**Background**

Landscape and road contractors cut grass and brush on banks too steep for a driver. A maker of municipal machines, selling through dealers, wants a radio-controlled tracked slope mulcher with a 1,300 mm flail head. It plans 250 a year.

**Goals**

- Work along, up and down slopes of 45 degrees, with 5 degrees in hand before tipping, whatever the head's position.
- Deliver at least 25 kW to the cutter.
- Lift and carry other heads of up to 480 kg.
- Cut at least 100 mm outside the carrier on either side, along kerbs and posts.
- Travel at 7 km/h between plots.
- Mow for three hours between refills or recharges, at an average of 15 kW at the cutter.
- Answer the operator from 100 m. On a stop command or loss of signal it must stop and hold itself on the slope. No single fault may disable the stop.

**Constraints**

- Mass with the heaviest head: 1,900 kg at most, for the contractors' trailers.
- Carrier width in transport, without the head: 1,500 mm at most, to stand between a trailer's wheel boxes.
- Height: 1,250 mm at most, to pass under branches and guard rails.
- If it rolls over, it must bear a sideways load at its top equal to the carrier's weight without a head.
- Four lashing and towing points for 3.25 t bow shackles.
- 12 V electrical supply, like the maker's other machines.
- Dust, chaff, thrown stones and wet grass are everyday conditions. Coolers and screens must be cleaned without tools or with one key.
- Parts and works cost: €26,000 at most per machine, with little money for tooling.

# The design

**What the slope asks for**

I plan on 1,460 kg with the flail head and 1,690 kg with a 480 kg head. At 45 degrees the heavier machine pulls downhill with 1,690 × 9.81 × sin 45 = 11.7 kN.

For tipping I allow a centre of gravity 490 mm up with the flail head on the ground, an estimate. The heavy head, raised 35 degrees and shifted 200 mm, brings it to about 597 mm up and 57 mm off centre.

**Tracks that spread**

A fixed track inside the 1,500 mm limit has its outer edge 731 mm from the middle, because a rubbing bar stands outside it. It tips sideways at atan((731 − 57) / 597) = 48 degrees, below the 50 required. So each undercarriage slides out. The tracks measure 1,320 mm overall closed and 1,720 mm spread, where the same sum gives 53 degrees.

Each undercarriage has two 90 × 6 mm slides in acetal bushes 140 mm long. If one track edge carries the heaviest machine's 16.6 kN, 424 mm outside the guide, the front slide takes 90% of it with the head raised: 0.9 × 16,600 × 424 / 31,200 = 203 MPa. S355 tube yields at 355 MPa; nose-down slopes, bumps and fatigue have yet to be worked out. A 50 mm twin cylinder in each guide moves them.

**Diesel or battery, and where it lies**

An average of 15 kW at the cutter needs about 26 kW at the source, with losses, travel and fan. Three hours take 78 kWh, or about 520 kg of battery at 0.15 kWh/kg. Replacing a 233 kg engine and 25 kg of fuel, that brings the heavy machine to 1,952 kg, over the limit. A 42 kW diesel with a 12 V starter wins.

Engine and pumps are 1,150 mm long, and the closed tracks leave 820 mm between them, so the engine lies lengthwise. Fuel and oil tanks stand beside it, which keeps the machine low. The coolers are at the tail behind a hinged guard with 17 mm holes. The fan reverses its blades to blow chaff out.

**Power to the tracks**

The sprocket's working radius is 172 mm. Each hub gives 1,300 N m rated, so two pull 2 × 1,300 / 0.172 = 15.1 kN against 11.7. In the motors' second speed the sprockets turn at 740 degrees/s, which is 8.0 km/h.

The sprocket sits high, because the rear guide crosses the track frame below it. At idler height it would have to move behind the guide and make the undercarriage longer.

At peak torque the two runs of track load an idler with up to 2 × 1,780 / 0.172 = 20.7 kN, without preload. The recoil spring yields at 21 kN, which leaves 0.3 kN for preload. I must still work out whether the spring needs a higher charge, so that the drive can't slacken its own track. Five lower rollers, one top roller and two idlers turn on sealed bearings.

**A rotor that meets stones**

The rotor turns at 2,500 rpm with its hammer tips at 203 mm, which is 53 m/s. Its motor gives 110 N m rated, or 28.8 kW.

A motor fixed straight to the rotor's end would save the belt. It would also stand at least 158 mm outside the head, in reach of posts, and take every shock on its shaft. A banded V-belt at 1:1 puts the motor behind the rotor, and runs under a case 108 mm deep.

Sixteen hammers swing on quenched and tempered sleeves. Opposed stations cancel their forces, and four welded weights correct the rest. The rotor runs in spherical roller bearings, which accept a welded head's misalignment.

**Lifting and reaching sideways**

The heaviest head needs 480 × 9.81 × 0.845 = 4.0 kN m at the arm's pivot, plus the arm's own weight. Two 50/30 mm cylinders lift by pulling, so their rods can't buckle under the head. At 200 bar they pull 50.3 kN together. With the least lever of 219 mm, that is 11.0 kN m. I rate the lift at 6 kN m, to keep a reserve for bumps.

The head hangs on two 55 mm bars that slide 200 mm either way in the arm. Its hook and heel open downward. With two pins drawn and the hoses parted, the arm sinks and the carrier backs away.

**Rolling over**

A folded 5 mm S355 band crosses behind the engine, with a 12 mm rib inside. Thin sheet alone would have little depth at the knees. I size it for 16 kN sideways, against the carrier's 1,210 × 9.81 = 11.9 kN, and expect about 250 MPa at most. That is an estimate to be tested. Four M12 bolts in each rib foot lead the load through pads and gussets into the frame sides.

**Shaping it for 250 a year**

The cost limit rules out moulds for the hood and tanks. They are laser-cut, folded and welded sheet, faceted because a press brake makes facets. The cut edges of guard, band and hood are rounded to 0.5 mm before painting, as they would otherwise cut hands. Frame, arm and head are S355 and S235 plate, welded.

Welding moves things, so the design corrects it:

- Pivot seats are bored in line after welding.
- Guide bushes are bored 1.25 mm off centre and turned to suit the slides.
- Shims take up width at the tray, shift cylinder, ground roller and rotor bearing.
- Rotor journals are ground on the welded rotor.

Only the hammers get forging dies: 16 × 250 = 4,000 a year, and they wear. Axles and pulleys are turned. Engine, pumps, motors, cylinders, tracks, valves and radio are bought.

**Hoses, wires and stopping**

Closed circuits drive the tracks and rotor; a gear pump feeds the cylinders. Travel hoses leave through a trimmed slot in each frame side and hang in loops for the widening. Head hoses part at flat-face couplers on the arm. The exhaust lies on the right; battery cables and fuel hoses pass on the left. On its band clip alone the tail pipe could swing about 13 mm under 2 g sideways, and hot gas can light chaff. So a 3 mm stainless plate, welded to the pipe, ties it to the engine under two of the expansion tank's screws.

The aerial stands outside on the roll band, clear of the steel hood. Two stop channels each run through a receiver contact and both stop buttons. Either cuts the pump and valve coils, and springs close the track brakes.

**Putting it together and keeping it running**

The welded frame takes the widening cylinders first, then the engine with its pumps, coolers, tray and tanks. Arm, undercarriages and head follow; band, hood and guard close it. The lid lifts on a gas spring once a star knob is out. The guard tips back after two screws. Two belly hatches reach the sump and charge filter, and the rotor drops out through slots in the head sides.

**Check against the brief**

- Cutting width: met. The hammers are 100 mm wide at the edge and sweep 15 × 80 + 100 = 1,300 mm. At 85 mm they would miss it by 15 mm.
- Slope: missed when facing downhill. With the heaviest head raised, I estimate the centre of gravity 430 mm behind the front idler's axle and 597 mm up, so the machine tips onto its head at atan(430 / 597) = 36 degrees. Heavy heads must stay on the ground there, and even the raised flail head leaves only about a degree in hand at 45. A tilt sensor and a pressure switch on the lift must stop lifting, and driving on with the head off the ground, at 36 − 5 = 31 degrees nose-down. I must ask the buyer whether that will do: 50 degrees takes 597 × tan 50 − 430 = 281 mm more track, where the head hangs. Facing uphill it is missed with the head floating: the carrier's own centre of gravity, about 485 mm ahead of the rear idler's axle and 543 mm up, lets it tip back at atan(485 / 543) = 42 degrees. The controller must lock the float from 37 degrees nose-up; a held flail head gives about 52, to be confirmed by tilting. Sideways, the 53 degrees rest on the same estimate. Grip, engine lubrication and oil pick-up at 45 degrees are to be tested.
- Cutter power: met, 28.8 kW at the motor and about 27 kW after the belt. At full cutter load little is left for travel, so steep climbs become a crawl.
- Heads of 480 kg: met, 6 kN m rated against 4.0 kN m plus the arm's weight.
- Cut outside the carrier: 171 mm with that track drawn in, but missed with it spread, where the cut ends 29 mm inside the rubbing bar. On slopes it must come in for the cut: with the flail head down, 34 mm off centre, the machine tips at atan((660 − 34) / 490) = 52 degrees. The 2 degrees above the required 50 hang on the estimated 490 mm, so a tilt test must confirm them. The tilt sensor and a switch per track must then keep the head down. Beside a post the head also leaves an uncut strip, about 137 mm wide on the belt side and 76 mm on the other. Whether it may stay is for the buyer to say.
- Speed: met, 8.0 km/h.
- Three hours: to be tested. About 30 L at 7.7 L/h gives 3.9 hours.
- Radio range and stop: to be tested; the receiver is rated for 150 m. To hold at 45 degrees each brake needs 11.7 × 0.172 / 2 = 1.0 kN m, which its supplier must confirm. That no single fault disables the stop isn't shown: a failure analysis must cover relays, brake valve and pumps.
- Mass: to be tested. The estimate is 1,690 kg with the heaviest head.
- Carrier width: met, 1,358 mm over the rubbing bars. Height: met, under 1,115 mm with the head on the ground.
- Roll-over load: to be tested.
- Lashing: not shown. Four 32 mm eyes take the shackles' pins, but 3.25 t pulled aslant bends their 8 mm plate. That sum is still to be done, and may call for doublers. Supply: met, 12 V.
- Cleaning: met. The fan reverses, and one key opens the guard. Dust, thrown stones and wet grass: to be tested.
- Cost: not costed; parts and works must be summed against the €26,000 before release. Folded sheet, plate weldments and bought hydraulics serve it.

Some weak spots remain. The fan's oil union may shift when the machine is lifted. It moves with the engine, which rides on rubber, so it needs a bracket that gives, as leaking oil can light chaff. How far that must give, and where it fits between fan and coolers, has to be worked out. The controller board may flex too much near one capacitor, and some of its pins join copper planes without thermal relief, so they solder poorly. Its supports and copper have to be laid out anew, with inputs for the tilt sensor and the switches.

The model below has neither the sensor and switches nor the union's bracket and the new board yet. These, the sums and tests still open and the buyer's answers hold up its release.

design.py (build123d, millimetres) builds the pieces and their assembly, and ends with product, the parts list, where each made piece names the folder of its shop programs. Its other words: bodies: what moves as one, the first standing still; joins: how the copies of a body hold; joints: a tree, each at 0 in the pose drawn; stops: copies that meet at the end of a range; loops: pins that close a linkage; couples: gears, screws, belts and cables; rolls: how it runs on the floor; order: each copy with the way it comes from, and how far; show: about six seconds of the product at work; along: threaded on before the wire is fixed; yearly: how many are made in a year; spec: the ratings, loads, sizes and flows of such a product; drives: what moves each axis; tools: tool points with their payload; harnesses: wires and cables with their ends, holds and runs, cut to length. Part 1 of 6:

FILE: design.py
"""Radio-controlled tracked slope mulcher with a 1,300 mm flail head. x to the right, y forward, z up."""
from contextlib import contextmanager
from math import acos, atan2, cos, degrees, dist, pi, radians, sin, tan

from build123d import *


SIDES = (-1, 1)
SIDE_NAME = {-1: "left", 1: "right"}
RIGHT, AHEAD, UP = Vector(1, 0, 0), Vector(0, 1, 0), Vector(0, 0, 1)
CLEAR = {3: 3.4, 4: 4.5, 5: 5.5, 6: 6.6, 8: 9, 10: 11, 12: 13.5, 16: 17.5}  # clearance holes
NUT_HOLE = {6: 8, 8: 10.5, 10: 12.5}  # for the collar of a DIN 929 weld nut
PIPE_WALL, END_TAP = 3.2, (12, 26)  # EN 10255 pipe; thread and depth in the end of a shaft
WELD_PLAY, PILOT_PLAY, TUBE_PLAY = 0.4, 0.6, 1.2  # in a laser-cut hole: of a welded boss, of a shaft or spigot, of raw tube
END_PLAY = 0.2  # at each end of an axle between welded plates, which its bolts spring shut
SHIM_T, SHIMS = 1, {"Tray shim": 2, "Barrel shim": 3, "Roller shim": 2}  # in a pack; the fitter takes from none to twice as many, as the weldment has come out
DN5, DN8, DN10, DN12, DN16, DN19, FUEL_HOSE = 10, 15, 18, 20, 24, 28, 13  # outside diameters of hose; that of the closed circuits is ISO 18752, 350 bar
HOSE_NUTS = {DN5: (14, 12), FUEL_HOSE: (17, 12), DN8: (19, 14), DN10: (22, 16), DN12: (30, 18), DN16: (36, 20), DN19: (36, 20)}  # ISO 8434-1: flats, length

# Tracks and running gear; places are (y, z)
TRACK_X, TRACK_W, TRACK_LINKS = 670, 250, 51
WIDENING = (-135, 65)  # 1,320 to 1,720 overall
CARCASS, LUG_H, LUG_SLANT, CORD, HORN_H, HORN_GAP = 25, 25, 17, 12, 22, 30
SPROCKET, SPROCKET_R, SPROCKET_TEETH, WHEEL_T = (-375, 438), 160, 15, 25
REAR_IDLER, FRONT_IDLER, IDLER_R = (-600, 170), (718, 170), 120
ROLLER_R, WHEEL_HALF, HUB_D = 60, 58, 80
ROLLERS = [(-350 + 195 * k, CARCASS + LUG_H + ROLLER_R - 0.5) for k in range(5)]  # they sink 0.5 into the rubber
TOP_ROLLER = (150, 394.2)
B6205, B3206, B22209 = (25, 52, 15), (30, 62, 23.8), (45, 85, 23)  # bore, outside, width
WHEEL_M7, HOUSING_M7, HOUSING_H7, AXLE_K5, STUB_M5 = B6205[1] - 0.015, B22209[1] - 0.02, B22209[1] + 0.02, B6205[0] + 0.01, B22209[0] + 0.02  # bearing seats
IDLER_M7, IDLER_K5 = B3206[1] - 0.015, B3206[0] + 0.01
WHEEL_SEAT, IDLER_SEAT = 40, 32  # from the middle of a roller or idler to its bearings
BEAM_IN, BEAM_T, BEAM_TOP = 70, 8, 280
BEAM_OUT = BEAM_IN + BEAM_T
YOKE_OUT, YOKE_T, YOKE_PAD_T, YOKE_Y, YOKE_Z = 69.2, 8, 12, 578, (120, 240)
YOKE_RAIL_Y, YOKE_RAIL_T, IDLER_SLOT = (500, 775), 8, [(20, 565), (20, 670), (50, 775)]  # the slot clears the idler and the track's horns in recoil
YOKE_IN = YOKE_OUT - YOKE_T
RAM_Y, RAM_Z, RAM_BOLT, TENSION = 428, 202, 53, (-35, 30)  # back to take the track off or over a stone, forward as it wears
RAM_D, GREASE_VALVE_Y = 76, 478
DRIVE_PILOT, DRIVE_PCD, DRIVE_BOLTS = 160, 192, 6
DRIVE_PORT_U, DRIVE_PORT_R, DRIVE_RIB = -112, 26, 118
SHIELD_T, SHIELD_BOLTS = 5, [(-572, 318), (-548, 278), (-192, 312), (-218, 276)]
BAR_D, BAR_U, BAR_Z, BAR_Y = 48.3, 118, 225, (-495, 425)

# Frame
FRAME_IN, FRAME_T = 232, 8
FRAME_OUT = FRAME_IN + FRAME_T
GUIDE_Y, GUIDE_Z, GUIDE_D, GUIDE_BORE, GUIDE_HALF = (-430, 370), 205, 110, 100, 436
SLIDE_D, SLIDE_WALL, SLIDE_L, SLIDE_PLUG_U, SLIDE_PLUG_T, ROD_WASHER = 90, 6, 548, 73, 15, (17, 45, 6)
BUSH_THROW, BUSH_SETTINGS = 1.25, range(0, 360, 30)  # the guide bushes are eccentric, and lock at these angles
SLIDE_Z, SLIDE_SEAT = GUIDE_Z - BUSH_THROW, SLIDE_D + 0.2
GUIDE_RING_D, GUIDE_RING_T, KEEPER_T, KEEPER_PCD, ANCHOR_X = 134, 8, 3, 120, 28
COLLAR_D, COLLAR_T = 144, 15
GUIDE_PORTS, PORT_HOLE = {"right B": 45, "right A": 15, "left A": -15, "left B": -45}, 24  # x, and the hole that passes a socket
GUIDE_NIPPLE_X, WIPER, BUSH_FLANGE = 370, (98, 5), 7.6
HATCH_Y, HATCH_SIZE, HATCH_T, HATCH_SCREWS = (-235, 160), (300, 220), 4, [(x, y) for x in (-170, 170) for y in (-80, 80)]
DECK_Z, DECK_T, DECK_HALF, TAIL_Y = 350, 5, 395, -1030
BELLY, BELLY_T = [(-995, 345), (-995, 255), (-780, 140), (520, 140), (625, 245), (625, 400)], 5
NOSE, NOSE_T, NOSE_BOLT_X, NOSE_BOLT_Z = [(629, 355), (629, 412), (570, 600)], 4, (-180, 0, 180), 375
NOSE_HOSES, NOSE_HOSE_Z, HORN_AT = {"A": (100, DN16), "B": (152, DN16), "L": (192, DN10)}, 485, (-145, 540)  # x and size of the rotor's hoses
CLAMP_Y, CLAMP_H, CLAMP_BOLTS = 560, 44, (74, 214)
TOWING_EYES = [(-958, 198), (606, 168)]  # for 3.25 t shackles: towing and lashing
HOSE_GATE, GATE_SIZE = (362, 402), (150, 50)
P_CLIPS, FAN_CLIP, P_CLIP_OUT, P_CLIP_DROP = [(230, 560), (90, 560)], (-260, 466), 13, 24

# Roll band: x, z, rear edge, front edge at each fold
BAND_T = 5
BAND = [(342, DECK_Z, -844, -500), (395, DECK_Z, -844, -300), (376, 460, -805, -272), (384, 610, -775, -365),
        (366, 920, -785, -535), (325, 1015, -800, -560), (230, 1095, -825, -600)]
BAND_BOLT_X, BAND_BOLT_Y = 360, (-810, -520)
BAND_RIB_Y, BAND_RIB_T, BAND_RIB_EDGE = -670, 12, [(295, 905), (260, 968), (185, 1028), (0, 1055)]
RIB_FOOT_X, RIB_FOOT_HALF, RIB_FOOT_T, DECK_PAD_T = (285, 378), 50, 15, 12
RIB_BOLTS = [(x, s * 30) for x in (305, BAND_BOLT_X) for s in SIDES]  # y from the rib

# Rear guard; places are (distance from the middle along the guard, z)
GUARD_Y, GUARD_FOLD, WING_ANGLE, GUARD_T = -1100, 320, 72, 3
RIM_D, RIM_WALL, RIM_BEND = 20, 2, 32
UPPER_RIM = [(0, 925), (100, 1000), (222, 1000), (GUARD_FOLD, 875), (478, 962), (538, 862), (538, 565), (GUARD_FOLD + 14, 512)]
LOWER_RIM = [(0, 438), (105, 375), (208, 375), (305, 462), (305, 530)]
MESH_D, MESH_PITCH = 17, 29
MESH_FIELDS = [[(22, 470), (105, 415), (200, 415), (279, 480), (279, 860), (205, 950), (110, 950), (22, 880)],
               [(372, 565), (500, 600), (500, 850), (465, 910), (372, 850)]]
HOOP_X, HOOP_APEX, HOOP_KNEE, CROSS_BAR_Y = 198, (-805, 1104), (-1072, 1048), -895
TAB_X, TAB_Y, TAB_T = 120, -795, 6
GUARD_LUG_X, GUARD_LUG_W, GUARD_LUG_T, GUARD_PIN, PIN_GRIP = 180, 84, 4, (-1057, 272), 96
HINGE_SLEEVE, GUARD_RIB_Z, GUARD_RANGE = (18, 2.5), 620, (0, 107.5)  # diameter and wall

# Hood, tanks and cooler
HOOD_T, HOOD_X, HOOD_KNEE, HOOD_RIB_Y = 2, 370, 250, (-150, 215)
LID_HALF, LID_CROWN, LID_RISE = 245, 140, 34
LID = [(-620, 1003), (HOOD_KNEE, 985), (680, 912)]  # its edge
LID_HINGE, LID_RANGE, LID_CATCH, STRUT_BASE, STRUT_EYE = (-585, 1014), (0, 60), (640, 918), (-478, 968), (-190, 1006)
HINGE_RIB_Y, RIB_T, RIB_LAP_Z, STRINGER_X, STRINGER_T, RAIL_GAP, HOOD_POST = -504, 4, 972, 100, 6, 0.8, (348, 895)
HOOD_POST_L = HINGE_RIB_Y - BAND_RIB_Y - BAND_RIB_T / 2
TANK_TOP, TANK_T, TANK_BACK_T, TANK_END_T = 770, 2, 4, 3
TANK_X, BRACKET_HOLE = FRAME_OUT + TANK_BACK_T, 42
HOOD_SCREWS = [(y, TANK_TOP + BRACKET_HOLE) for y in (-80, 60)]
TANK_PLAN = [(TANK_X, -520), (322, -520), (322, -380), (362, -110), (362, 130), (322, 240), (TANK_X, 240)]
TANK_BOLTS = [(y, z) for y in (-542, 262) for z in (430, 460)]
TANK_EARS = [(y, TANK_TOP + 22) for y in (95, -88)]  # for the clips of the battery's earth cable and of the return hose
FILLER, SENDER, BREATHER = (283, -420), (298, -58), (285, -120)  # (x, y)
TANK_OUTLET, TANK_DRAIN, TANK_RETURN = (60, 395), (10, 485), (-450, 520)  # (y, z)
TRAP_Y, TRAP_X, TRAP_H, TRAP_VALVE = (-30, 120), 348, 250, (296, 385)
COWL_HALF, COWL_T, COWL_Y, COWL_TOP = 330, 2, (-1025, -600), 972
CORE_Y, CORE_Z, CORE_FOOT = (-1005, -885), (DECK_Z + 5, 925), 290
CORES = {"Intercooler": (COWL_T - COWL_HALF, -168), "Radiator": (-166, 166), "Oil cooler": (168, COWL_HALF - COWL_T)}
SHROUD_BOLTS = [(x, z) for x in (-290, -200, -100, 100, 200, 290) for z in (370, 910)]
COWL_SCREWS, OIL_PORTS = [(sum(CORE_Y) / 2, z) for z in (620, 820)], [(268, 760), (268, 540)]
COWL_FOOT_Y, COWL_TONGUE, RADIATOR_CAP = -775, 230, (0, sum(CORE_Y) / 2)
FAN_Z, FAN_D, FAN_Y, FAN_GUARD_HALF, FAN_GUARD_Y = 640, 410, -805, 219, -736
FAN_GUARD_BOLTS = [(s * (FAN_GUARD_HALF + 16), FAN_Z + z) for s in SIDES for z in (-50, 50)]
FAN_SLOTS, FAN_SLOT_W, FAN_SPOKE = range(66, 200, 13), 10, 5  # rings of slots in the guard's face
SKIRT_SLOTS, SKIRT_PITCH, SKIRT_SLOT = 27, 8.5, (6, 46)
PIPES = {"Radiator": [(135, 850), (135, 430)], "Intercooler": [(-235, 830), (-200, 455)]}  # (x, z)
PIPE_D, SLEEVE_D, PIPE_Y = 38, 47, (-730, -690)

# Engine, pumps and equipment
CRANK_Z, FLYWHEEL_Y, FAN_BELT_Y, FAN_PULLEY_R = 440, -50, -605, 65
ALTERNATOR, ALTERNATOR_R, FAN_HOSE = (-150, 610), 30, (-285, FAN_Z)  # (x, z)
SAE4_D, SAE4_PILOT, SAE4_PCD, PUMP_PLATE_T = 404, 361.95, 381, 12  # SAE 4 flywheel housing
SAE_B, SAE_A, SAE_B_HOLE = (101.6, 146), (82.55, 106.4), 14.3  # pilot, distance of the two bolts
PUMP_Y = (FLYWHEEL_Y + PUMP_PLATE_T, 160, 440, 535)
FILTER_SEAT = (-100, 205, -92)  # of the charge filter, on the travel pump over the front hatch
MOUNT_X, MOUNT_Y, MOUNT_Z, MOUNT_H, FOOT_T = 195, (-540, -5), 300, 40, 12  # none of the mounts lifts on a slope of 45 degrees
TRAY_Z, TRAY_T, TRAY_Y, TRAY_BOLTS = 580, 4, (0, 560), [(y, 610) for y in (70, 250, 520)]
TRAY_HALF = FRAME_IN - SHIMS["Tray shim"] * SHIM_T
BATTERY, BATTERY_SIZE, STRAP_BOLT, PAN_T = (-90, 135), (242, 175, 190), 115, 2  # EN 50342 size L2
CLEANER, CLEANER_Y, CLEANER_BOLTS = (135, 670), (60, 260), [(135, 278), (175, 278)]
INTAKE_D, INTAKE_HOSE_D, AIR_INLET, INLET_HOSE_X, INLET_HOLE = 51, 61, (145, 810), 305, 60  # (y, z) in the hood's right flank
VALVE_AT, VALVE_BOLT, VALVE_INLET = (0, 480), 150, (-192, 32)  # the inlet stands out, so that the pump's hose bends at a radius of 110 (EN 857 2SC asks for 85)
BOX_AT, BOX_SIZE, BOX_T, BOX_RIM, BOX_RIM_T, BOX_LID_T = (-90, 345), (200, 120, 96), 6, 16, 8, 4
BOARD_SIZE, BOARD_HOLES, STANDOFF = (170, 105, 1.6), [(x, y) for x in (-79, 0, 79) for y in (-47, 47)], 10
SUPPLY_PLUG = (20, -33)  # on the board
PANEL_X, PANEL_T = -346, 3
STOP_AT, ISOLATOR_AT = (-335, 852), (-268, 852)
BAND_STOP_AT, AERIAL_AT = (-522, 815), (-622, 1036)  # (y, z) on the right of the roll band
TURBO, COMPRESSOR_Y, TURBINE_Y = (150, 705), -385, -310  # (x, z)
MUFFLER, MUFFLER_D, MUFFLER_X, MUFFLER_SEAT, MUFFLER_STUB = (-80, 860), 140, (-90, 190), 812, 100  # (y, z)
MUFFLER_IN, EXHAUST_SPIGOT = Vector(0, -1, -1).normalized(), (50.5, 48, 20)  # outside, bore, length
DOWNPIPE = [(TURBO[0], TURBINE_Y + 45, TURBO[1]), (TURBO[0], MUFFLER[0] + TURBO[1] - MUFFLER[1], TURBO[1]), Vector(TURBO[0], *MUFFLER) + MUFFLER_IN * MUFFLER_STUB]
TAIL_PIPE = [(125, MUFFLER[0] - MUFFLER_STUB, MUFFLER[1]), (125, -325, MUFFLER[1]), (200, -325, 1040)]  # it ends above the lid
TAIL_PIPE_TUBE = (55, 2, 110)  # diameter, wall, bend radius
TAIL_PIPE_OUT = (Vector(TAIL_PIPE[2]) - Vector(TAIL_PIPE[1])).normalized()
HEAT_SHIELD_R, HEAT_SHIELD_T, HEAT_SHIELD_X = 84, 1, (-115, 195)
HEAT_SHIELD_BOLTS = [(x, MUFFLER[0] + HEAT_SHIELD_R - HEAT_SHIELD_T, MUFFLER[1] + z) for x, z in ((-55, -15), (50, 15), (155, -15))]
COOLANT_TANK, COOLANT_TANK_SIZE, COOLANT_CLIP = (0, -290, 900), (100, 180, 95), (36, -530, 922)  # on the rocker cover
PIPE_BRACKET, PIPE_BRACKET_Z = [(55, -361), (74, -361), (124, -320), (124, -280), (74, -219), (55, -219)], (905, 908)  # on the foot of the expansion tank
RECEIVER_AT, RAIL_X, RAIL_Y, RAIL_Z = (180, 365), 45, (105, 425), 810
CABLE_POST, CABLE_POST_H = (-180, 12), 150
GLAND_Y, GLAND_Z, LOOM_HOLE = (-35, 0, 35), 78, (115, 400, TRAY_Z)

# Lift; places are (y, z)
PIVOT, LIFT_BASE, LIFT_EYE, LIFT_RANGE = (560, 330), (300, 550), (880, 640), (-15, 35)
ARM_IN, ARM_T, ARM_TUBE, ARM_TUBE_SECTION = 243, 20, (890, 370), (80, 5)
ARM_OUT, ARM_REAR, ARM_FRONT, ARM_Z = ARM_IN + ARM_T, 512, 1132, (262, 662)
SHAFT_D, SHIFT_BAR_D, BUSH_WALL, PIN_D, PIN_BOSS_L, EYE_W = 40, 55, 4, 35, 25, 64
BOSS_D, PIVOT_BOSS_L, LOCK_SCREW_IN = 68, 42, 11
LIFT_X = ARM_OUT + 1 + EYE_W / 2
SHIFT_BARS, SHIFT_RAM, BAR_TAP = [(1075, 320), (1075, 600)], (1075, 460), (16, 32)
BRIDGE_Z, BRIDGE_T, COUPLER_Y, COUPLER_Z, COUPLER_PLATE_T = 655, 6, 1085, 690, 8
COUPLERS = {"rotor A": -45, "rotor B": 15, "rotor L": 70, "flap A": 115, "flap B": 155}  # x

# Flail head; x from its own middle
HEAD_SHIFT, SHIFT_TRAVEL = 100, 200
HEAD_IN, HEAD_T = 665, 10
BRACKET_IN, BRACKET_T, HITCH_IN, HITCH_T, HITCH_PIN, HITCH_PIN_D = 468, 15, 484, 20, (1130, 228), 20
HOOK_LIP, HOOK_RAMP = 10, 30  # depth of the lip below the upper bar's middle; angle of the ramp, down which the bar leaves as the arm sinks
HEAD_OUT = HEAD_IN + HEAD_T
SHELL, SHELL_T = [(1165, 130), (1165, 335), (1300, 470), (1520, 470)], 4
ROTOR, MOTOR = (1400, 235), (1107, 473)
BELT_SPAN, BELT_ANGLE = dist(ROTOR, MOTOR), degrees(atan2(MOTOR[1] - ROTOR[1], MOTOR[0] - ROTOR[0]))
MOTOR_PLATE_T, MOTOR_PLATE_HALF, MOTOR_TRAVEL = 12, 102, (-22, 15)  # to get the belt on, and to take up its stretch
JACK_ALONG, JACK_ACROSS, JACK_OUT, JACK_T, JACK_L = 240, 45, 18, 10, 60  # the screw that tensions the belt
ROTOR_D, ROTOR_WALL, ROTOR_HALF, DISC_X, DISC_T = 140, 8, 660, 580, 25
HAMMERS, HAMMER_PITCH, HAMMER_TURN, HAMMER_R, LUG_GAP, LUG_T = 16, 80, 45, 105, 42, 10
HAMMER_EYE, HAMMER_HALF, HAMMER_BORE, HAMMER_DRAFT = 23, 18.5, 25, 5  # the eye is 39 wide
HAMMER_BOLT_L, HAMMER_SHANK, LUG_HOLE = 90, 63, 16.5  # the plain shank reaches through both lugs
HOUSING_D, HOUSING_RIM, HOUSING_PCD, HOUSING_FLANGE, ROTOR_SEAT, END_FLOAT = 105, 164, 134, 16, 637, 0.5
INNER_SEAL, OUTER_SEAL, GREASE_WAY_R = (55, 85, 8), (45, 62, 7), 35.5  # DIN 3760: shaft, outside, width
ROTOR_SLOT, HEAD_FOOT = 48, 40
WEIGHT_X, WEIGHT_T, WEIGHT_H, WEIGHT_ARC = 640, 25, 30, 50
PULLEY_X, PULLEY_W, PULLEY_D, GROOVES, SPB = 701, 63, 187, (12.5, 31.5, 50.5), (16.2, 5.2, 18)  # ISO 4183 groove SPB: top, bottom, depth
ROTOR_KEY, MOTOR_KEY = (40, 12, 8, 5, 50), (25.4, 6.35, 6.35, 3.6, 45)  # DIN 6885 and SAE J744: shaft, width, height, depth in the shaft, length
MOTOR_SHOULDER, MOTOR_SHAFT_L, MOTOR_KEY_AT, MOTOR_FLANGE_T = 8, 78, 51, 18  # SAE J744 shaft 25-1, long, from the flange
CASE_HALF, CASE_SPAN, CASE_DEPTH, CASE_T, CASE_POSTS, POST_TAP = 118, BELT_SPAN + MOTOR_TRAVEL[1], 106, 2, (125, 235), (8, 20)
GROUND_ROLLER, GROUND_ROLLER_D, GROUND_ROLLER_WALL, GROUND_ROLLER_HALF = (1095, 57.2), 114.3, 4, 650
HIGH_CUT = 25  # roller and skids have a second setting, so much lower
SKID_BOLTS, KNIFE_Y, KNIFE_BOLTS = [(ROTOR[0] + y, 65) for y in (-140, 0, 140)], 1440, (-570, -190, 190, 570)
FLAP_HINGE, FLAP_TUBE_D, FLAP_Y, FLAP_T, FLAP_RANGE = (1542, 470), 26.9, 1655, 4, (0, 60)
FLAP_TUBE_HALF, FLAP_BUSH = HEAD_IN - 3, (18, 22, 22)  # ISO 2795 bush: bore, outside, length
FLAP_BASE, FLAP_EYE, FLAP_RAM_X, FORK_GAP, FORK_T = (1260, 548), (1587, 548), 570, 21, 8
CURTAIN_Z, CURTAIN_BOLTS = 255, [-625 + 250 * k for k in range(6)]

# ---------------------------------------------------------------- Features that many pieces share

def polar(r, angle, centre=(0, 0)):
    return centre[0] + r * cos(radians(angle)), centre[1] + r * sin(radians(angle))


def bolt_circle(d, count, centre=(0, 0), start=0):
    return [polar(d / 2, start + 360 * k / count, centre) for k in range(count)]


def on_belt_line(along, across=0):
    """(y, z) of a place measured from the rotor toward the motor."""
    return polar(across, BELT_ANGLE + 90, polar(along, BELT_ANGLE, ROTOR))


def rounded_path(points, r, closed=False):
    """Straights through the points, joined by arcs."""
    points = [Vector(*p) for p in points]
    corners = range(len(points)) if closed else range(1, len(points) - 1)
    arcs = []
    for k in corners:
        at = points[k]
        a, b = (points[k - 1] - at).normalized(), (points[(k + 1) % len(points)] - at).normalized()
        half = acos(a.dot(b)) / 2
        arcs.append((at + a * (r / tan(half)), at + (a + b).normalized() * (r / sin(half) - r), at + b * (r / tan(half))))
    edges, last = [], arcs[-1][2] if closed else points[0]
    for arc in arcs:
        edges += [Edge.make_line(last, arc[0]), Edge.make_three_point_arc(*arc)]
        last = arc[2]
    return Wire(edges if closed else [*edges, Edge.make_line(last, points[-1])])


def outline(points, r=0, mode=Mode.ADD):
    """A polygon in the open sketch, its corners rounded to r."""
    if sum(a[0] * b[1] - a[1] * b[0] for a, b in zip(points, [*points[1:], points[0]])) < 0:
        points = points[::-1]
    add(Face(rounded_path(points, r, True) if r else Wire.make_polygon(points)), mode=mode)


def corners(u0, u1, v0, v1):
    return [(u0, v0), (u1, v0), (u1, v1), (u0, v1)]


def both_sides(half):
    """A row of points from the middle outward, with its mirror image before it."""
    return [(-p[0], *p[1:]) for p in half[::-1] if p[0]] + list(half)


def holes(d, places):
    with Locations(*places):
        Circle(d / 2, mode=Mode.SUBTRACT)


def tube_seats(d, places):
    """Holes for raw tube, which rests on their lowest point while it is welded in."""
    holes(d + TUBE_PLAY, [(u, v + TUBE_PLAY / 2) for u, v in places])


def block(x0, x1, y0, y1, z0, z1, r=0, mode=Mode.ADD):
    solid = Solid.make_box(abs(x1 - x0), abs(y1 - y0), abs(z1 - z0), Plane((min(x0, x1), min(y0, y1), min(z0, z1))))
    add(solid.fillet(r, solid.edges()) if r else solid, mode=mode)


def drum(d, start, way, length, mode=Mode.ADD):
    add(Solid.make_cylinder(d / 2, length, Plane(start, z_dir=way)), mode=mode)


def bores(d, starts, way, depth):
    add([Solid.make_cylinder(d / 2, depth, Plane(at, z_dir=way)) for at in starts], mode=Mode.SUBTRACT)


def turned(profile):
    """Revolves a half section of (diameter, z) about z."""
    revolve(Face(Wire.make_polygon([(d / 2, 0, z) for d, z in profile])), Axis.Z)


def pierce(points, depth=8, r=0):
    """A window square through the sheet that its corners lie on."""
    face = Face(rounded_path(points, r, True) if r else Wire.make_polygon(points))
    way = face.normal_at() * depth
    add(Solid.extrude(face.translate(-way), way * 2), mode=Mode.SUBTRACT)


def on_facet(facet, x=None, y=None, z=None):
    """The point of a facet's plane that has the two coordinates given."""
    a, b, c = (Vector(p) for p in facet[:3])
    normal, given = tuple((b - a).cross(c - a)), [x, y, z]
    free = given.index(None)
    given[free] = 0
    given[free] = Vector(normal).dot(a - Vector(*given)) / normal[free]
    return tuple(given)


def tube_along(points, d, wall, bend, mode=Mode.ADD):
    path = rounded_path(points, bend)
    start = Plane(points[0], z_dir=Vector(points[1]) - Vector(points[0]))
    add(Solid.sweep(Face(Wire.make_circle(d / 2, start), [Wire.make_circle(d / 2 - wall, start)] if wall else []), path), mode=mode)


def flat_bar_along(points, t, width, bend):
    a, b, c = (Vector(p) for p in points[:3])
    add(Solid.sweep(Face.make_rect(width, t, Plane(a, (b - a).cross(c - b), b - a)), rounded_path(points, bend)))


def strip(section, lo, hi, across="x"):
    """The facets of a folded strip with one section from lo to hi."""
    at = {"x": lambda p, w: (w, *p), "y": lambda p, w: (p[0], w, p[1]), "z": lambda p, w: (*p, w)}[across]
    return [[at(a, lo), at(b, lo), at(b, hi), at(a, hi)] for a, b in zip(section, section[1:])]


def fold(facets, t, r, inward):
    """Sheet of thickness t behind flat facets; inward points into the metal of the first one.
    Each facet is bent, at inner radius r, from the first earlier one that it shares an edge with.
    Other shared edges are open seams, and corners where three facets meet are relieved."""
    key = lambda p: tuple(round(v, 2) for v in p)
    rim = lambda loop: list(zip(loop, [*loop[1:], loop[0]]))
    normal = lambda loop: sum((a.cross(b) for a, b in rim(loop)), Vector()).normalized()
    loops, owner, bends, setback = [], {}, [], {}
    for facet in facets:
        loop = [Vector(p) for p in facet]
        if any((key(a), key(b)) in owner for a, b in rim(loop)) if loops else normal(loop).dot(Vector(inward)) > 0:
            loop.reverse()
        shared = sorted(((owner[key(b), key(a)], b, a) for a, b in rim(loop) if (key(b), key(a)) in owner), key=lambda s: s[0])
        for k, (other, a, b) in enumerate(shared):
            before, after = normal(loops[other]), normal(loop)
            angle = atan2(before.cross(after).dot((b - a).normalized()), before.dot(after))
            back = ((0 if k else r) + t * (angle > 0)) * tan(abs(angle) / 2) + 0.25 * bool(k)
            setback[key(a), key(b)] = setback[key(b), key(a)] = back
            if not k:
                bends.append((a, b, before, angle, back))
        owner.update({(key(a), key(b)): len(loops) for a, b in rim(loop)})
        loops.append(loop)

    def relief(p):
        backs = [back for (a, _), back in setback.items() if a == key(p)]
        return max(backs) + t if len(backs) > 1 else 0

    solids = []
    for loop in loops:
        out, flat = normal(loop), []
        for before, p, after in zip([loop[-1], *loop], loop, [*loop[1:], loop[0]]):
            ends = [(q, hand, setback.get((key(p), key(q)), 0)) for q, hand in ((before, -1), (after, 1))]
            flat += [p + (q - p).normalized() * relief(p) + out.cross(q - p).normalized() * hand * back for q, hand, back in ends if back] or [p]
        solids.append(Solid.extrude(Face(Wire.make_polygon(flat)), out * -t))
    for a, b, out, angle, back in bends:
        way = (b - a).normalized()
        a, b = a + way * relief(a) + out.cross(way) * back, b - way * relief(b) + out.cross(way) * back
        axis = Axis(a - out * (r + t), way) if angle > 0 else Axis(a + out * r, -way)
        solids.append(Solid.revolve(Face(Wire.make_polygon([a, b, b - out * t, a - out * t])), degrees(abs(angle)), axis))
    add(solids[0].fuse(*solids[1:], tol=1e-4))


# ---------------------------------------------------------------- Roll band and rear guard

def on_band(y, z):
    """A plane on the outside of its right half."""
    a, b = next((a, b) for a, b in zip(BAND, BAND[1:]) if a[1] < z < b[1])
    return Plane((a[0] + (b[0] - a[0]) * (z - a[1]) / (b[1] - a[1]), y, z), AHEAD, (b[1] - a[1], 0, a[0] - b[0]))


BAND_STOP_SEAT, AERIAL_SEAT = on_band(*BAND_STOP_AT), on_band(*AERIAL_AT)


def rib_bolts(z):
    return [(s * x, BAND_RIB_Y + y, z) for s in SIDES for x, y in RIB_BOLTS]


def make_roll_band():
    rows = both_sides(BAND[::-1])
    facets = [[(a[0], a[2], a[1]), (b[0], b[2], b[1]), (b[0], b[3], b[1]), (a[0], a[3], a[1])] for a, b in zip(rows, rows[1:])]
    for hip in (facets[2], facets[-3]):
        hip.insert(3, on_facet(hip, y=-282, z=520))
    tongue = [(x, BAND_RIB_Y + y) for x, y in corners(BAND[0][0], RIB_FOOT_X[0] - 5, RIB_FOOT_HALF + 5, -RIB_FOOT_HALF - 5)]  # under the rib's foot
    facets[0] += [(-x, y, DECK_Z) for x, y in tongue]
    facets[-1][2:2] = [(x, y, DECK_Z) for x, y in tongue[::-1]]
    slits = [[(-535, 735), (-552, 735), (-585, 835), (-568, 835)], [(-590, 745), (-607, 745), (-632, 870), (-612, 870)],
             [(-642, 770), (-659, 770), (-672, 850), (-655, 850)], [(-560, 680), (-578, 680), (-604, 722), (-586, 722)]]
    with BuildPart() as band:
        fold(facets, BAND_T, 8, UP)
        for cheek in (facets[3], facets[-4]):
            for slit in slits:
                pierce([on_facet(cheek, y=y, z=z) for y, z in slit], r=4)
        for d, seat in ((22.5, BAND_STOP_SEAT), (18.5, AERIAL_SEAT)):
            bores(d, [seat.origin], -seat.z_dir, BAND_T)
        bores(NUT_HOLE[10], [(s * BAND_BOLT_X, y, DECK_Z) for s in SIDES for y in BAND_BOLT_Y], UP, BAND_T)
        bores(CLEAR[12], rib_bolts(DECK_Z), UP, BAND_T)
        bores(NUT_HOLE[8], [(s * TAB_X, TAB_Y, BAND[-1][1]) for s in SIDES], -UP, BAND_T)
    return band.part


def make_band_rib():
    """Two, welded together at the top and inside the band, make it a T-section that bears 16 kN sideways."""
    band, foot = Face(rounded_path(both_sides([row[:2] for row in BAND[:0:-1]]), 8 + BAND_T, True)), DECK_Z + BAND_T + RIB_FOOT_T
    with BuildPart() as rib:
        with BuildSketch(Plane.XZ):
            add(Face(band.outer_wire().offset_2d(-BAND_T - 0.05)))
            outline([(BAND_RIB_EDGE[0][0], foot), *BAND_RIB_EDGE, (0, 1200), (420, 1200), (420, foot)], mode=Mode.INTERSECT)
            fillet([v for v in vertices() if (round(v.X), round(v.Y)) in BAND_RIB_EDGE[:-1]], 100)
        extrude(amount=BAND_RIB_T / 2, both=True)
    return rib.part


def rib_plate(inner, hole, t):
    with BuildPart() as plate:
        with BuildSketch():
            outline(corners(inner, RIB_FOOT_X[1], -RIB_FOOT_HALF, RIB_FOOT_HALF), 3)
            holes(hole, RIB_BOLTS)
        extrude(amount=t)
    return plate.part


def make_rib_foot():
    """Its two rows of bolts clamp the hoop's leg to the deck."""
    return rib_plate(RIB_FOOT_X[0], 12, RIB_FOOT_T)


def make_deck_pad():
    return rib_plate(FRAME_OUT, CLEAR[12], DECK_PAD_T)  # under the deck, on the gusset


def on_guard(s, z, inset=0):
    """A place on the guard, inset behind the middle of its rim."""
    slip, past = inset * tan(radians(WING_ANGLE / 2)), abs(s) - GUARD_FOLD
    if past < 0:
        return Vector(s, GUARD_Y + inset, z)
    x, y = polar(max(past - slip, 0), WING_ANGLE, (GUARD_FOLD - slip, GUARD_Y + inset))
    return Vector(x if s > 0 else -x, y, z)


def mesh(field):
    """Staggered holes that fill a convex field."""
    within = lambda s, z: all((b[0] - a[0]) * (z - a[1]) >= (b[1] - a[1]) * (s - a[0]) for a, b in zip(field, [*field[1:], field[0]]))
    grid = [(field[0][0] + 4 + column * MESH_PITCH * sin(pi / 3), 420 + (row + column % 2 / 2) * MESH_PITCH) for column in range(11) for row in range(19)]
    return [p for p in grid if within(*p)]


def make_guard_panel():
    inset, crease = RIM_D / 2, [(GUARD_FOLD, 872), (GUARD_FOLD, 512)]
    top, bottom = [*UPPER_RIM[:3], crease[0]], [*LOWER_RIM[:4], crease[1]]
    top[0], bottom[0] = (0, 930), (0, 434)
    middle = both_sides(top) + both_sides(bottom)[::-1]
    wing = [crease[0], (460, 951), (487, 945), UPPER_RIM[5], (538, 582), (520, 561), crease[1]]
    with BuildPart() as panel:
        fold([[on_guard(s, z, inset) for s, z in middle], *([on_guard(side * s, z, inset) for s, z in wing] for side in SIDES)], GUARD_T, 4, AHEAD)
        for side in SIDES:
            for field, angle in zip(MESH_FIELDS, (0, WING_ANGLE)):
                bores(MESH_D, [on_guard(side * s, z) for s, z in mesh(field)], AHEAD.rotate(Axis.Z, side * angle), RIM_D)
    return panel.part


def rim_points(half):
    return [on_guard(s, z) for s, z in both_sides(half)]


def make_upper_rim():
    with BuildPart() as rim:
        tube_along(rim_points(UPPER_RIM), RIM_D, RIM_WALL, RIM_BEND)
    return rim.part


def make_lower_rim():
    with BuildPart() as rim:
        tube_along(rim_points(LOWER_RIM), RIM_D, RIM_WALL, RIM_BEND)
    return rim.part


def hoop_points(side):
    """From the peak of the wing's rim over the apex to the rim of the middle field."""
    peak = on_guard(*UPPER_RIM[4])
    a, b = ((on_guard(*UPPER_RIM[k]) - peak).normalized() for k in (3, 5))
    rise = -(a + b).normalized()
    start = peak + rise * (RIM_BEND + RIM_D / 2 - RIM_BEND / sin(acos(a.dot(b)) / 2))
    knee, top = Vector(HOOP_X, *HOOP_KNEE), on_guard(HOOP_X, UPPER_RIM[1][1])
    points = [start, start + rise * 46, Vector(HOOP_X, *HOOP_APEX), knee, top + (knee - top).normalized() * RIM_D / 2]
    return [Vector(side * p.X, p.Y, p.Z) for p in points]


def make_right_hoop():
    with BuildPart() as hoop:
        tube_along(hoop_points(1), RIM_D, RIM_WALL, RIM_BEND)
    return hoop.part


def make_left_hoop():
    with BuildPart() as hoop:
        mirror(make_right_hoop(), Plane.YZ)
    return hoop.part


def sawn(d, length, wall=0, tap=0, depth=0):
    """A length of tube or bar along z, about its middle; both ends may be tapped or reamed."""
    with BuildPart() as stock:
        with BuildSketch():
            Circle(d / 2)
            if wall:
                Circle(d / 2 - wall, mode=Mode.SUBTRACT)
        extrude(amount=length / 2, both=True)
        for s in SIDES if tap else ():
            bores(tap, [(0, 0, s * length / 2)], UP * -s, depth)
    return stock.part


def make_rim_cap():
    with BuildPart() as cap:
        drum(RIM_D - 1, (0, 0, 0), UP, 2)
    return cap.part


def make_cross_bar():
    return sawn(RIM_D, 2 * HOOP_X - RIM_D, RIM_WALL)


def make_guard_tab():
    with BuildPart() as tab:
        with BuildSketch():
            outline(corners(-20, 20, CROSS_BAR_Y - RIM_D / 2 - TAB_Y, 18), 3)
            holes(CLEAR[8], [(0, 0)])
        extrude(amount=TAB_T)
    return tab.part


def make_guard_lug():
    """Its foot meets the deck's skirt as the open guard comes down to level ground."""
    half, top, foot, panel = GUARD_LUG_W / 2, (GUARD_Y - 4, 364), (-1077, 250), GUARD_Y + RIM_D / 2 + GUARD_T
    rib = [(panel, top[1]), (panel, GUARD_RIB_Z), (panel + 12, GUARD_RIB_Z)]  # the cheeks run up inside the panel and carry the open guard
    web = [(-half, *top), (half, *top), (half, *foot), (-half, *foot)]
    with BuildPart() as lug:
        fold([web, *([(s * half, *p) for p in (top, *rib, (-1038, 335), (-1038, 260), foot)] for s in SIDES)], GUARD_LUG_T, 4, AHEAD)
        bores(12.5, [(-half, *GUARD_PIN)], RIGHT, GUARD_LUG_W)
        bores(14, [(-half, GUARD_PIN[0], GUARD_PIN[1] + PIN_GRIP)], RIGHT, GUARD_LUG_W)  # takes the end of the pin's grip, so that it can't turn
    return lug.part


def make_guard_ear():
    z = GUARD_PIN[1]
    with BuildPart() as ear:
        with BuildSketch(Plane.YZ):
            with Locations(GUARD_PIN):
                Circle(17)
            outline([(TAIL_Y, z - 2), (TAIL_Y, z + 58), polar(17, 145, GUARD_PIN), polar(17, 305, GUARD_PIN)])
            holes(HINGE_SLEEVE[0] + PILOT_PLAY, [GUARD_PIN])
        extrude(amount=4, both=True)
    return ear.part


def make_hinge_sleeve():
    """Clamped in the lug; it turns in the ears."""
    return sawn(HINGE_SLEEVE[0], GUARD_LUG_W - 2 * GUARD_LUG_T, HINGE_SLEEVE[1])


GUARD_PIN_ROD = ([(60, 0, 0), (-74, 0, 0), (-74, 0, PIN_GRIP), (-30, 0, PIN_GRIP)], 12, 0, 20)  # path, diameter, wall, bend radius


def make_guard_pin():
    with BuildPart() as pin:
        tube_along(*GUARD_PIN_ROD)
    return pin.part


# ---------------------------------------------------------------- Hood

SHOULDER = [(HOOD_X, -505, 920), (HOOD_X, HOOD_KNEE, 895), (235, HOOD_KNEE, 962), (235, -505, 987)]
CHEEK = [SHOULDER[1], (HOOD_X, HOOD_KNEE, 650), (325, 560, 850)]
BROW = [SHOULDER[2], SHOULDER[1], (215, 610, 898)]
NOSE_TOP, NOSE_LOW = on_facet(BROW, x=CHEEK[2][0], y=CHEEK[2][1]), on_facet(CHEEK, y=522, z=785)


def hood_side(opening):
    side = lambda points: [(HOOD_X, y, z) for y, z in points]
    cheek = lambda points: [on_facet(CHEEK, y=y, z=z) for y, z in points]
    shoulder = lambda points: [on_facet(SHOULDER, x=x, y=y) for x, y in points]
    flank = [*SHOULDER[:2], CHEEK[1], *side([(118, 739), (-109, 778), (-246, 756), (-345, 665), (-385, 680)])]
    with BuildPart() as hood:
        fold([flank, SHOULDER, [CHEEK[1], CHEEK[0], NOSE_TOP, NOSE_LOW, *cheek([(445, 645), (360, 622)])], [*BROW[:2], NOSE_TOP, BROW[2]]], HOOD_T, 3, -RIGHT)
        pierce(side([(-200, 930), (-200, 895), (-240, 822), (-375, 762), (-455, 890), (-455, 930)]), 4)  # opening for the control panel and filler
        pierce(shoulder(corners(opening, HOOD_X + 2, -455, -200)), 4)
        pierce(cheek([(275, 830), (490, 805), (410, 680)]), r=8)  # air outlet
        for y in range(-120, 140, 48):  # louvres
            pierce(shoulder([(345, y + 60), (345, y + 82), (262, y + 22), (262, y)]), r=4)
        pierce([on_facet(BROW, x=x, y=y) for x, y in ((325, 290), (285, 530), (245, 545), (260, 290))], r=6)
        bores(CLEAR[8], side(HOOD_SCREWS), -RIGHT, HOOD_T)
    return hood.part


def make_right_hood_side():
    with BuildPart() as hood:
        add(hood_side(254))  # the oil filter's element lifts out here
        pierce([on_facet(SHOULDER, x=x, y=y) for x, y in corners(248, 290, STRUT_BASE[0] - 9, STRUT_BASE[0] + 9)], r=8)  # for the key of the gas spring's screw
        bores(INLET_HOLE, [(HOOD_X, *AIR_INLET)], -RIGHT, HOOD_T)
    return hood.part


def make_left_hood_side():
    with BuildPart() as hood:
        mirror(hood_side(285), Plane.YZ)
    return hood.part


def make_hood_nose():
    """Welded between the two sides."""
    pair = lambda p, inset, drop=0: [(s * (p[0] - inset), p[1], p[2] - drop) for s in SIDES]
    low, knee, top = pair(NOSE_LOW, 2.05), pair(NOSE_TOP, 2.05, 2.5), pair(BROW[2], 0, 4)
    face = [*knee, low[1]]
    face += [on_facet(face, x=x, z=z) for x, z in ((235, 785), (200, 740), (-200, 740), (-235, 785))] + [low[0]]
    with BuildPart() as nose:
        fold([face, [*knee, *top[::-1]]], HOOD_T, 3, -AHEAD)
        for x in range(-175, 175, 60):
            pierce([on_facet(face, x=u, z=z) for u, z in corners(x, x + 45, 775, 825)], r=6)
    return nose.part


def make_hood_lid():
    edge = lambda s, k: (s * LID_HALF, *LID[k])
    crown = lambda s, k: (s * LID_CROWN, LID[k][0], LID[k][1] + LID_RISE)
    facets = [[crown(-1, k), crown(1, k), crown(1, k + 1), crown(-1, k + 1)] for k in (0, 1)]
    for s in SIDES:
        bevel = [crown(s, 2), crown(s, 1), edge(s, 1)]
        facets += [[crown(s, 0), crown(s, 1), edge(s, 1), edge(s, 0)], [*bevel, on_facet(bevel, x=s * 215, y=650)]]
    with BuildPart() as lid:
        fold(facets, HOOD_T, 3, -UP)
        x, y, _ = TAIL_PIPE[-1]
        pierce([on_facet(facets[-2], x=x + u, y=y + v) for u, v in corners(-54, 32, -74, 54)], r=30)  # for the tail pipe
    return lid.part


def under_lid(y):
    """Height of the underside of its crown."""
    (y0, z0), (y1, z1) = LID[:2] if y < HOOD_KNEE else LID[1:]
    return z0 + (z1 - z0) * (y - y0) / (y1 - y0) + LID_RISE - HOOD_T - 0.03


def under_shoulder(x, y):
    return x, on_facet(SHOULDER, x=x, y=y + RIB_T)[2] - HOOD_T - 0.3


def hood_rib(y):
    """Ties the sides together and carries the shut lid over its vent gap."""
    crown = under_lid(y + RIB_T)
    top = [(LID_CROWN - 5, crown), under_shoulder(225, y), under_shoulder(355, y)]
    bottom = [(LID_CROWN - 15, crown - 39), (345, top[-1][1] - 25)]
    with BuildPart() as rib:
        with BuildSketch(Plane.XZ.offset(-y)):
            outline(both_sides(top) + both_sides(bottom)[::-1])
        extrude(amount=-RIB_T)
    return rib.part


def make_rear_hood_rib():
    return hood_rib(HOOD_RIB_Y[0])


def make_front_hood_rib():
    return hood_rib(HOOD_RIB_Y[1])


def make_hinge_rib():
    """Its ears are bolted to the posts of the roll band."""
    x, z = HOOD_POST
    top = [under_shoulder(u, HINGE_RIB_Y) for u in (225, x + 14)]
    with BuildPart() as rib:
        with BuildSketch(Plane.XZ.offset(-HINGE_RIB_Y)):
            outline(both_sides(top) + both_sides([(215, RIB_LAP_Z - 18), (x - 14, z - 2), (x - 14, z - 14), (x + 14, z - 14)])[::-1])
            holes(CLEAR[8], both_sides([HOOD_POST]))
            with Locations(*both_sides([(STRINGER_X, RIB_LAP_Z + 20)])):
                Rectangle(STRINGER_T + WELD_PLAY, 40, mode=Mode.SUBTRACT)
        extrude(amount=-RIB_T)
    return rib.part


def make_hood_post():
    with BuildPart() as post:
        add(sawn(20, HOOD_POST_L))
        bores(POST_TAP[0], [(0, 0, HOOD_POST_L / 2)], -UP, POST_TAP[1])
    return post.part


def hood_plate(points, tapped=(), plain=(), notch=None):
    with BuildPart() as plate:
        with BuildSketch(Plane.YZ):
            outline(points)
            for d, places in ((8, tapped), (10.2, plain)):
                if places:
                    holes(d, places)
            if notch:
                outline(notch, mode=Mode.SUBTRACT)
        extrude(amount=STRINGER_T / 2, both=True)
    return plate.part


def make_hood_stringer():
    """Carries the lid's hinge and the foot of its gas spring."""
    (y, z), end, low, high = LID_HINGE, HOOD_RIB_Y[0], RIB_LAP_Z - 20, RIB_LAP_Z + 16
    nose = [(y + 60, high + 8), (y + 8, z + 13), (y - 8, z + 13), (y - 13, z + 6), (y - 13, z - 12), (y + 50, low)]
    return hood_plate([*nose, (end - 60, low), (end, high - 4), (end, high + 28), (end - 16, high + 28), (end - 24, high)], [LID_HINGE, STRUT_BASE],
                      notch=corners(HINGE_RIB_Y - WELD_PLAY, HINGE_RIB_Y + RIB_T + WELD_PLAY, 0, RIB_LAP_Z))


def make_lid_rail():
    rear, front = LID_HINGE[0] - 15, STRUT_EYE[0] + 14
    return hood_plate([(y, under_lid(y) - drop) for y, drop in corners(rear, front, 0, 33)], [STRUT_EYE], [LID_HINGE])


def make_lid_lug():
    y, z = LID_CATCH
    return hood_plate([(y - 14, z - 14), (y + 14, z - 14), (y + 28, under_lid(y + 28)), (y - 28, under_lid(y - 28))], plain=[LID_CATCH])


def make_catch_tab():
    (y, z), knee, top = LID_CATCH, Vector(NOSE_TOP[1], NOSE_TOP[2] - 2.5), Vector(BROW[2][1], BROW[2][2] - 4)
    root = knee + (top - knee) * 0.25
    return hood_plate([(root.X, root.Y), (top.X, top.Y), (y - 14, z + 14), (y + 14, z + 14), (y + 14, z - 20), (root.X + 14, root.Y - 12)], [LID_CATCH])


def make_cooler_cowl():
    """Its sides end behind the rib of the roll band and step over the rib's feet; its roof runs on under the rib."""
    (rear, front), end, step = COWL_Y, BAND_RIB_Y - BAND_RIB_T / 2 - 4, BAND_RIB_Y - RIB_FOOT_HALF - 10
    facets = strip(both_sides([(COWL_HALF - 42, COWL_TOP), (COWL_HALF, COWL_TOP - 42), (COWL_HALF, DECK_Z)]), rear, end, "y")
    brow = [facets[2][0], facets[2][1], *((s * (COWL_HALF - 42), rear, CORE_Z[1] - 5) for s in (1, -1))]
    facets[2][3:3] = [(x, y, COWL_TOP) for x, y in both_sides([(COWL_TONGUE, front), (COWL_TONGUE, end)])[::-1]]
    with BuildPart() as cowl:
        fold([facets[2], brow, facets[1], facets[0], *facets[3:]], COWL_T, 3, -UP)
        block(-COWL_HALF, COWL_HALF, step, end, DECK_Z, DECK_Z + 28, mode=Mode.SUBTRACT)
        bores(CLEAR[8], [(-COWL_HALF, *p) for p in (*COWL_SCREWS, (COWL_FOOT_Y, DECK_Z + BRACKET_HOLE))], RIGHT, 2 * COWL_HALF)
        bores(90, [(*RADIATOR_CAP, COWL_TOP)], -UP, COWL_T)
    return cowl.part


# ---------------------------------------------------------------- Tanks: fuel on the left, hydraulic oil on the right

TANK_WALL_H = TANK_TOP - DECK_Z - 2 * TANK_END_T


def make_tank_wall():
    with BuildPart() as wall:
        fold(strip(TANK_PLAN, -TANK_WALL_H / 2, TANK_WALL_H / 2, "z"), TANK_T, 3, AHEAD)
    return wall.part


def make_tank_floor():
    with BuildPart() as floor:
        with BuildSketch():
            outline(TANK_PLAN)
        extrude(amount=TANK_END_T / 2, both=True)
    return floor.part

def make_tank_lid():
    with BuildPart() as lid:
        with BuildSketch():
            outline(TANK_PLAN)
            holes(44 + WELD_PLAY, [FILLER])
            holes(26 + WELD_PLAY, [SENDER, BREATHER])
        extrude(amount=TANK_END_T / 2, both=True)
    return lid.part


def make_tank_back():
    rear, front = TANK_PLAN[0][1] - 6, TANK_PLAN[-1][1] + 6
    with BuildPart() as back:
        with BuildSketch(Plane.YZ):
            outline([(rear, DECK_Z), (front, DECK_Z), (front, 412), (front + 32, 412), (front + 32, 478), (front, 490), (front, TANK_TOP + 6),
                     (rear, TANK_TOP + 6), (rear, 490), (rear - 32, 478), (rear - 32, 412), (rear, 412)], 3)
            with Locations(*((y, z - 12) for y, z in TANK_EARS)):
                RectangleRounded(24, 48, 8)
            holes(6, TANK_EARS)
            holes(CLEAR[8], TANK_BOLTS)
            holes(44 + WELD_PLAY, [TANK_OUTLET, TANK_RETURN])
            holes(26 + WELD_PLAY, [TANK_DRAIN])
        extrude(amount=TANK_BACK_T / 2, both=True)
    return back.part


def make_tank_baffle():
    with BuildPart() as baffle:
        with BuildSketch(Plane.XZ):
            outline(corners(0, 105, -170, 170), 3)
            holes(40, [(55, z) for z in (-110, 0, 110)])
        extrude(amount=TANK_T / 2, both=True)
    return baffle.part


def make_fuel_trap():
    """Welded tight round the outlet. Fuel runs in through its flaps and from the engine's return, and its 3.7 L can't run out on a slope."""
    floor, (rear, front) = DECK_Z + TANK_END_T, TRAP_Y
    with BuildPart() as trap:
        fold(strip([(TANK_X, rear), (TRAP_X, rear), (TRAP_X, front), (TANK_X, front)], floor, floor + TRAP_H, "z"), TANK_T, 3, AHEAD)
        bores(36, [(TRAP_VALVE[0], rear, TRAP_VALVE[1])], AHEAD, front - rear)
        mirror(about=Plane.YZ, mode=Mode.REPLACE)
    return trap.part


TANK_RAIL = ([(325, y, z) for y, z in ((-290, TANK_TOP), (-290, 850), (185, 850), (185, TANK_TOP))], 8, 0, 16)


def make_tank_rail():
    with BuildPart() as rail:  # carries the leads of the aerial and the right stop button
        tube_along(*TANK_RAIL)
    return rail.part


TANK_NECK = [(36, -3), (44, -3), (44, 0), (50, 0), (50, 29), (48, 30), (36, 30)]  # M36 x 1.5 inside
TANK_BOSS = [(18, -3), (26, -3), (26, 0), (35, 0), (35, 19), (33, 20), (18, 20)]  # M18 x 1.5 port


def lathe_piece(profile):
    with BuildPart() as piece:
        turned(profile)
    return piece.part


def make_tank_neck():
    return lathe_piece(TANK_NECK)


def make_tank_boss():
    return lathe_piece(TANK_BOSS)


def make_cover_bracket():
    with BuildPart() as bracket:
        fold(strip([(-45, 0), (0, 0), (0, 58)], -20, 20, "y"), 5, 5, UP)
        bores(NUT_HOLE[8], [(0, 0, BRACKET_HOLE)], -RIGHT, 5)
    return bracket.part


# ---------------------------------------------------------------- Frame

def make_frame_side():
    with BuildPart() as side:
        with BuildSketch(Plane.YZ):
            outline([(-1003, DECK_Z - DECK_T), (-1003, 190), (-978, 158), (-782, 132), (523, 132), (620, 122), (650, 150), (650, 190), (633, 242), (633, 420), (560, 630), (20, 630),
                     (-60, 480), (-620, 480), (-650, DECK_Z - DECK_T)], 6)
            tube_seats(GUIDE_D, [(y, GUIDE_Z) for y in GUIDE_Y])
            holes(BOSS_D + WELD_PLAY, [PIVOT, LIFT_BASE])
            holes(32, TOWING_EYES)
            holes(64, [TANK_OUTLET])
            holes(50, [TANK_DRAIN])
            holes(8, TANK_BOLTS)
            holes(6, [*TRAY_BOLTS, *P_CLIPS, FAN_CLIP])
            with Locations(HOSE_GATE):
                SlotOverall(*GATE_SIZE, mode=Mode.SUBTRACT)
        extrude(amount=FRAME_T / 2, both=True)
    return side.part


def make_belly_plate():
    (width, length), z = HATCH_SIZE, BELLY[2][1]
    with BuildPart() as belly:
        fold(strip(BELLY, -FRAME_IN, FRAME_IN), BELLY_T, 8, AHEAD)
        bores(50, [(0, -700, z)], UP, BELLY_T)  # drain
        for middle in HATCH_Y:  # the way to sump, oil filter, pumps and hoses
            pierce([(x, middle + y, z) for x, y in corners(-width / 2, width / 2, -length / 2, length / 2)], r=25)
            bores(NUT_HOLE[8], [(x, middle + y, z) for x, y in HATCH_SCREWS], UP, BELLY_T)
        bores(NUT_HOLE[8], [(x, BELLY[-1][0], NOSE_BOLT_Z) for x in NOSE_BOLT_X], -AHEAD, BELLY_T)
    return belly.part


def make_belly_hatch():
    with BuildPart() as hatch:
        with BuildSketch():
            RectangleRounded(HATCH_SIZE[0] + 76, HATCH_SIZE[1] + 30, 15)
            holes(CLEAR[8], HATCH_SCREWS)
        extrude(amount=-HATCH_T)
    return hatch.part


def make_tail_deck():
    top = lambda s, points: [(s * x, y, DECK_Z) for x, y in points]
    rear, corner, front = (DECK_HALF - 60, TAIL_Y), (DECK_HALF, -965), (DECK_HALF, 240)
    half = [rear, corner, front, (FRAME_OUT, front[1]), (FRAME_OUT, -660)]
    facets = [top(1, half) + top(-1, half)[::-1],
              [*top(-1, [rear]), *top(1, [rear]), *((x, TAIL_Y, z) for x, z in both_sides([(250, 240), (rear[0], 255)])[::-1])]]
    for s in SIDES:
        facets += [[*top(s, [corner, front]), *((s * DECK_HALF, y, z) for y, z in ((front[1], 305), (-620, 305), (-760, 255), (corner[1], 255)))],
                   [*top(s, [rear, corner]), (s * corner[0], corner[1], 255), (s * rear[0], rear[1], 255)]]
    with BuildPart() as deck:
        fold(facets, DECK_T, 5, -UP)
        bores(CLEAR[8], [(x, sum(CORE_Y) / 2, DECK_Z) for x in (-CORE_FOOT, CORE_FOOT)], -UP, DECK_T)
        bores(CLEAR[10], [(s * BAND_BOLT_X, y, DECK_Z) for s in SIDES for y in BAND_BOLT_Y], -UP, DECK_T)
        bores(CLEAR[12], rib_bolts(DECK_Z), -UP, DECK_T)
        pierce([(x, TAIL_Y, z) for x, z in corners(-80, 80, 262, 286)], r=10)  # lets the chaff out
    return deck.part


def make_deck_gusset():
    """Leads the foot of the band's rib into the frame's side, down to the belly."""
    top, low, out = DECK_Z - DECK_T - DECK_PAD_T, BELLY[2][1], RIB_FOOT_X[1]
    with BuildPart() as gusset:
        with BuildSketch(Plane.XZ):
            outline([(FRAME_OUT, top), (out, top), (out, top - 35), (FRAME_OUT + 20, low), (FRAME_OUT, low)])
        extrude(amount=5, both=True)
    return gusset.part


def make_clamp_shelf():
    with BuildPart() as shelf:
        with BuildSketch(Plane.XY.offset(NOSE_HOSE_Z - CLAMP_H / 2)):
            outline(corners(CLAMP_BOLTS[0] - 14, FRAME_IN, CLAMP_Y - 18, CLAMP_Y + 18))
            holes(8, [(x, CLAMP_Y) for x in CLAMP_BOLTS])
        extrude(amount=-FRAME_T)
    return shelf.part
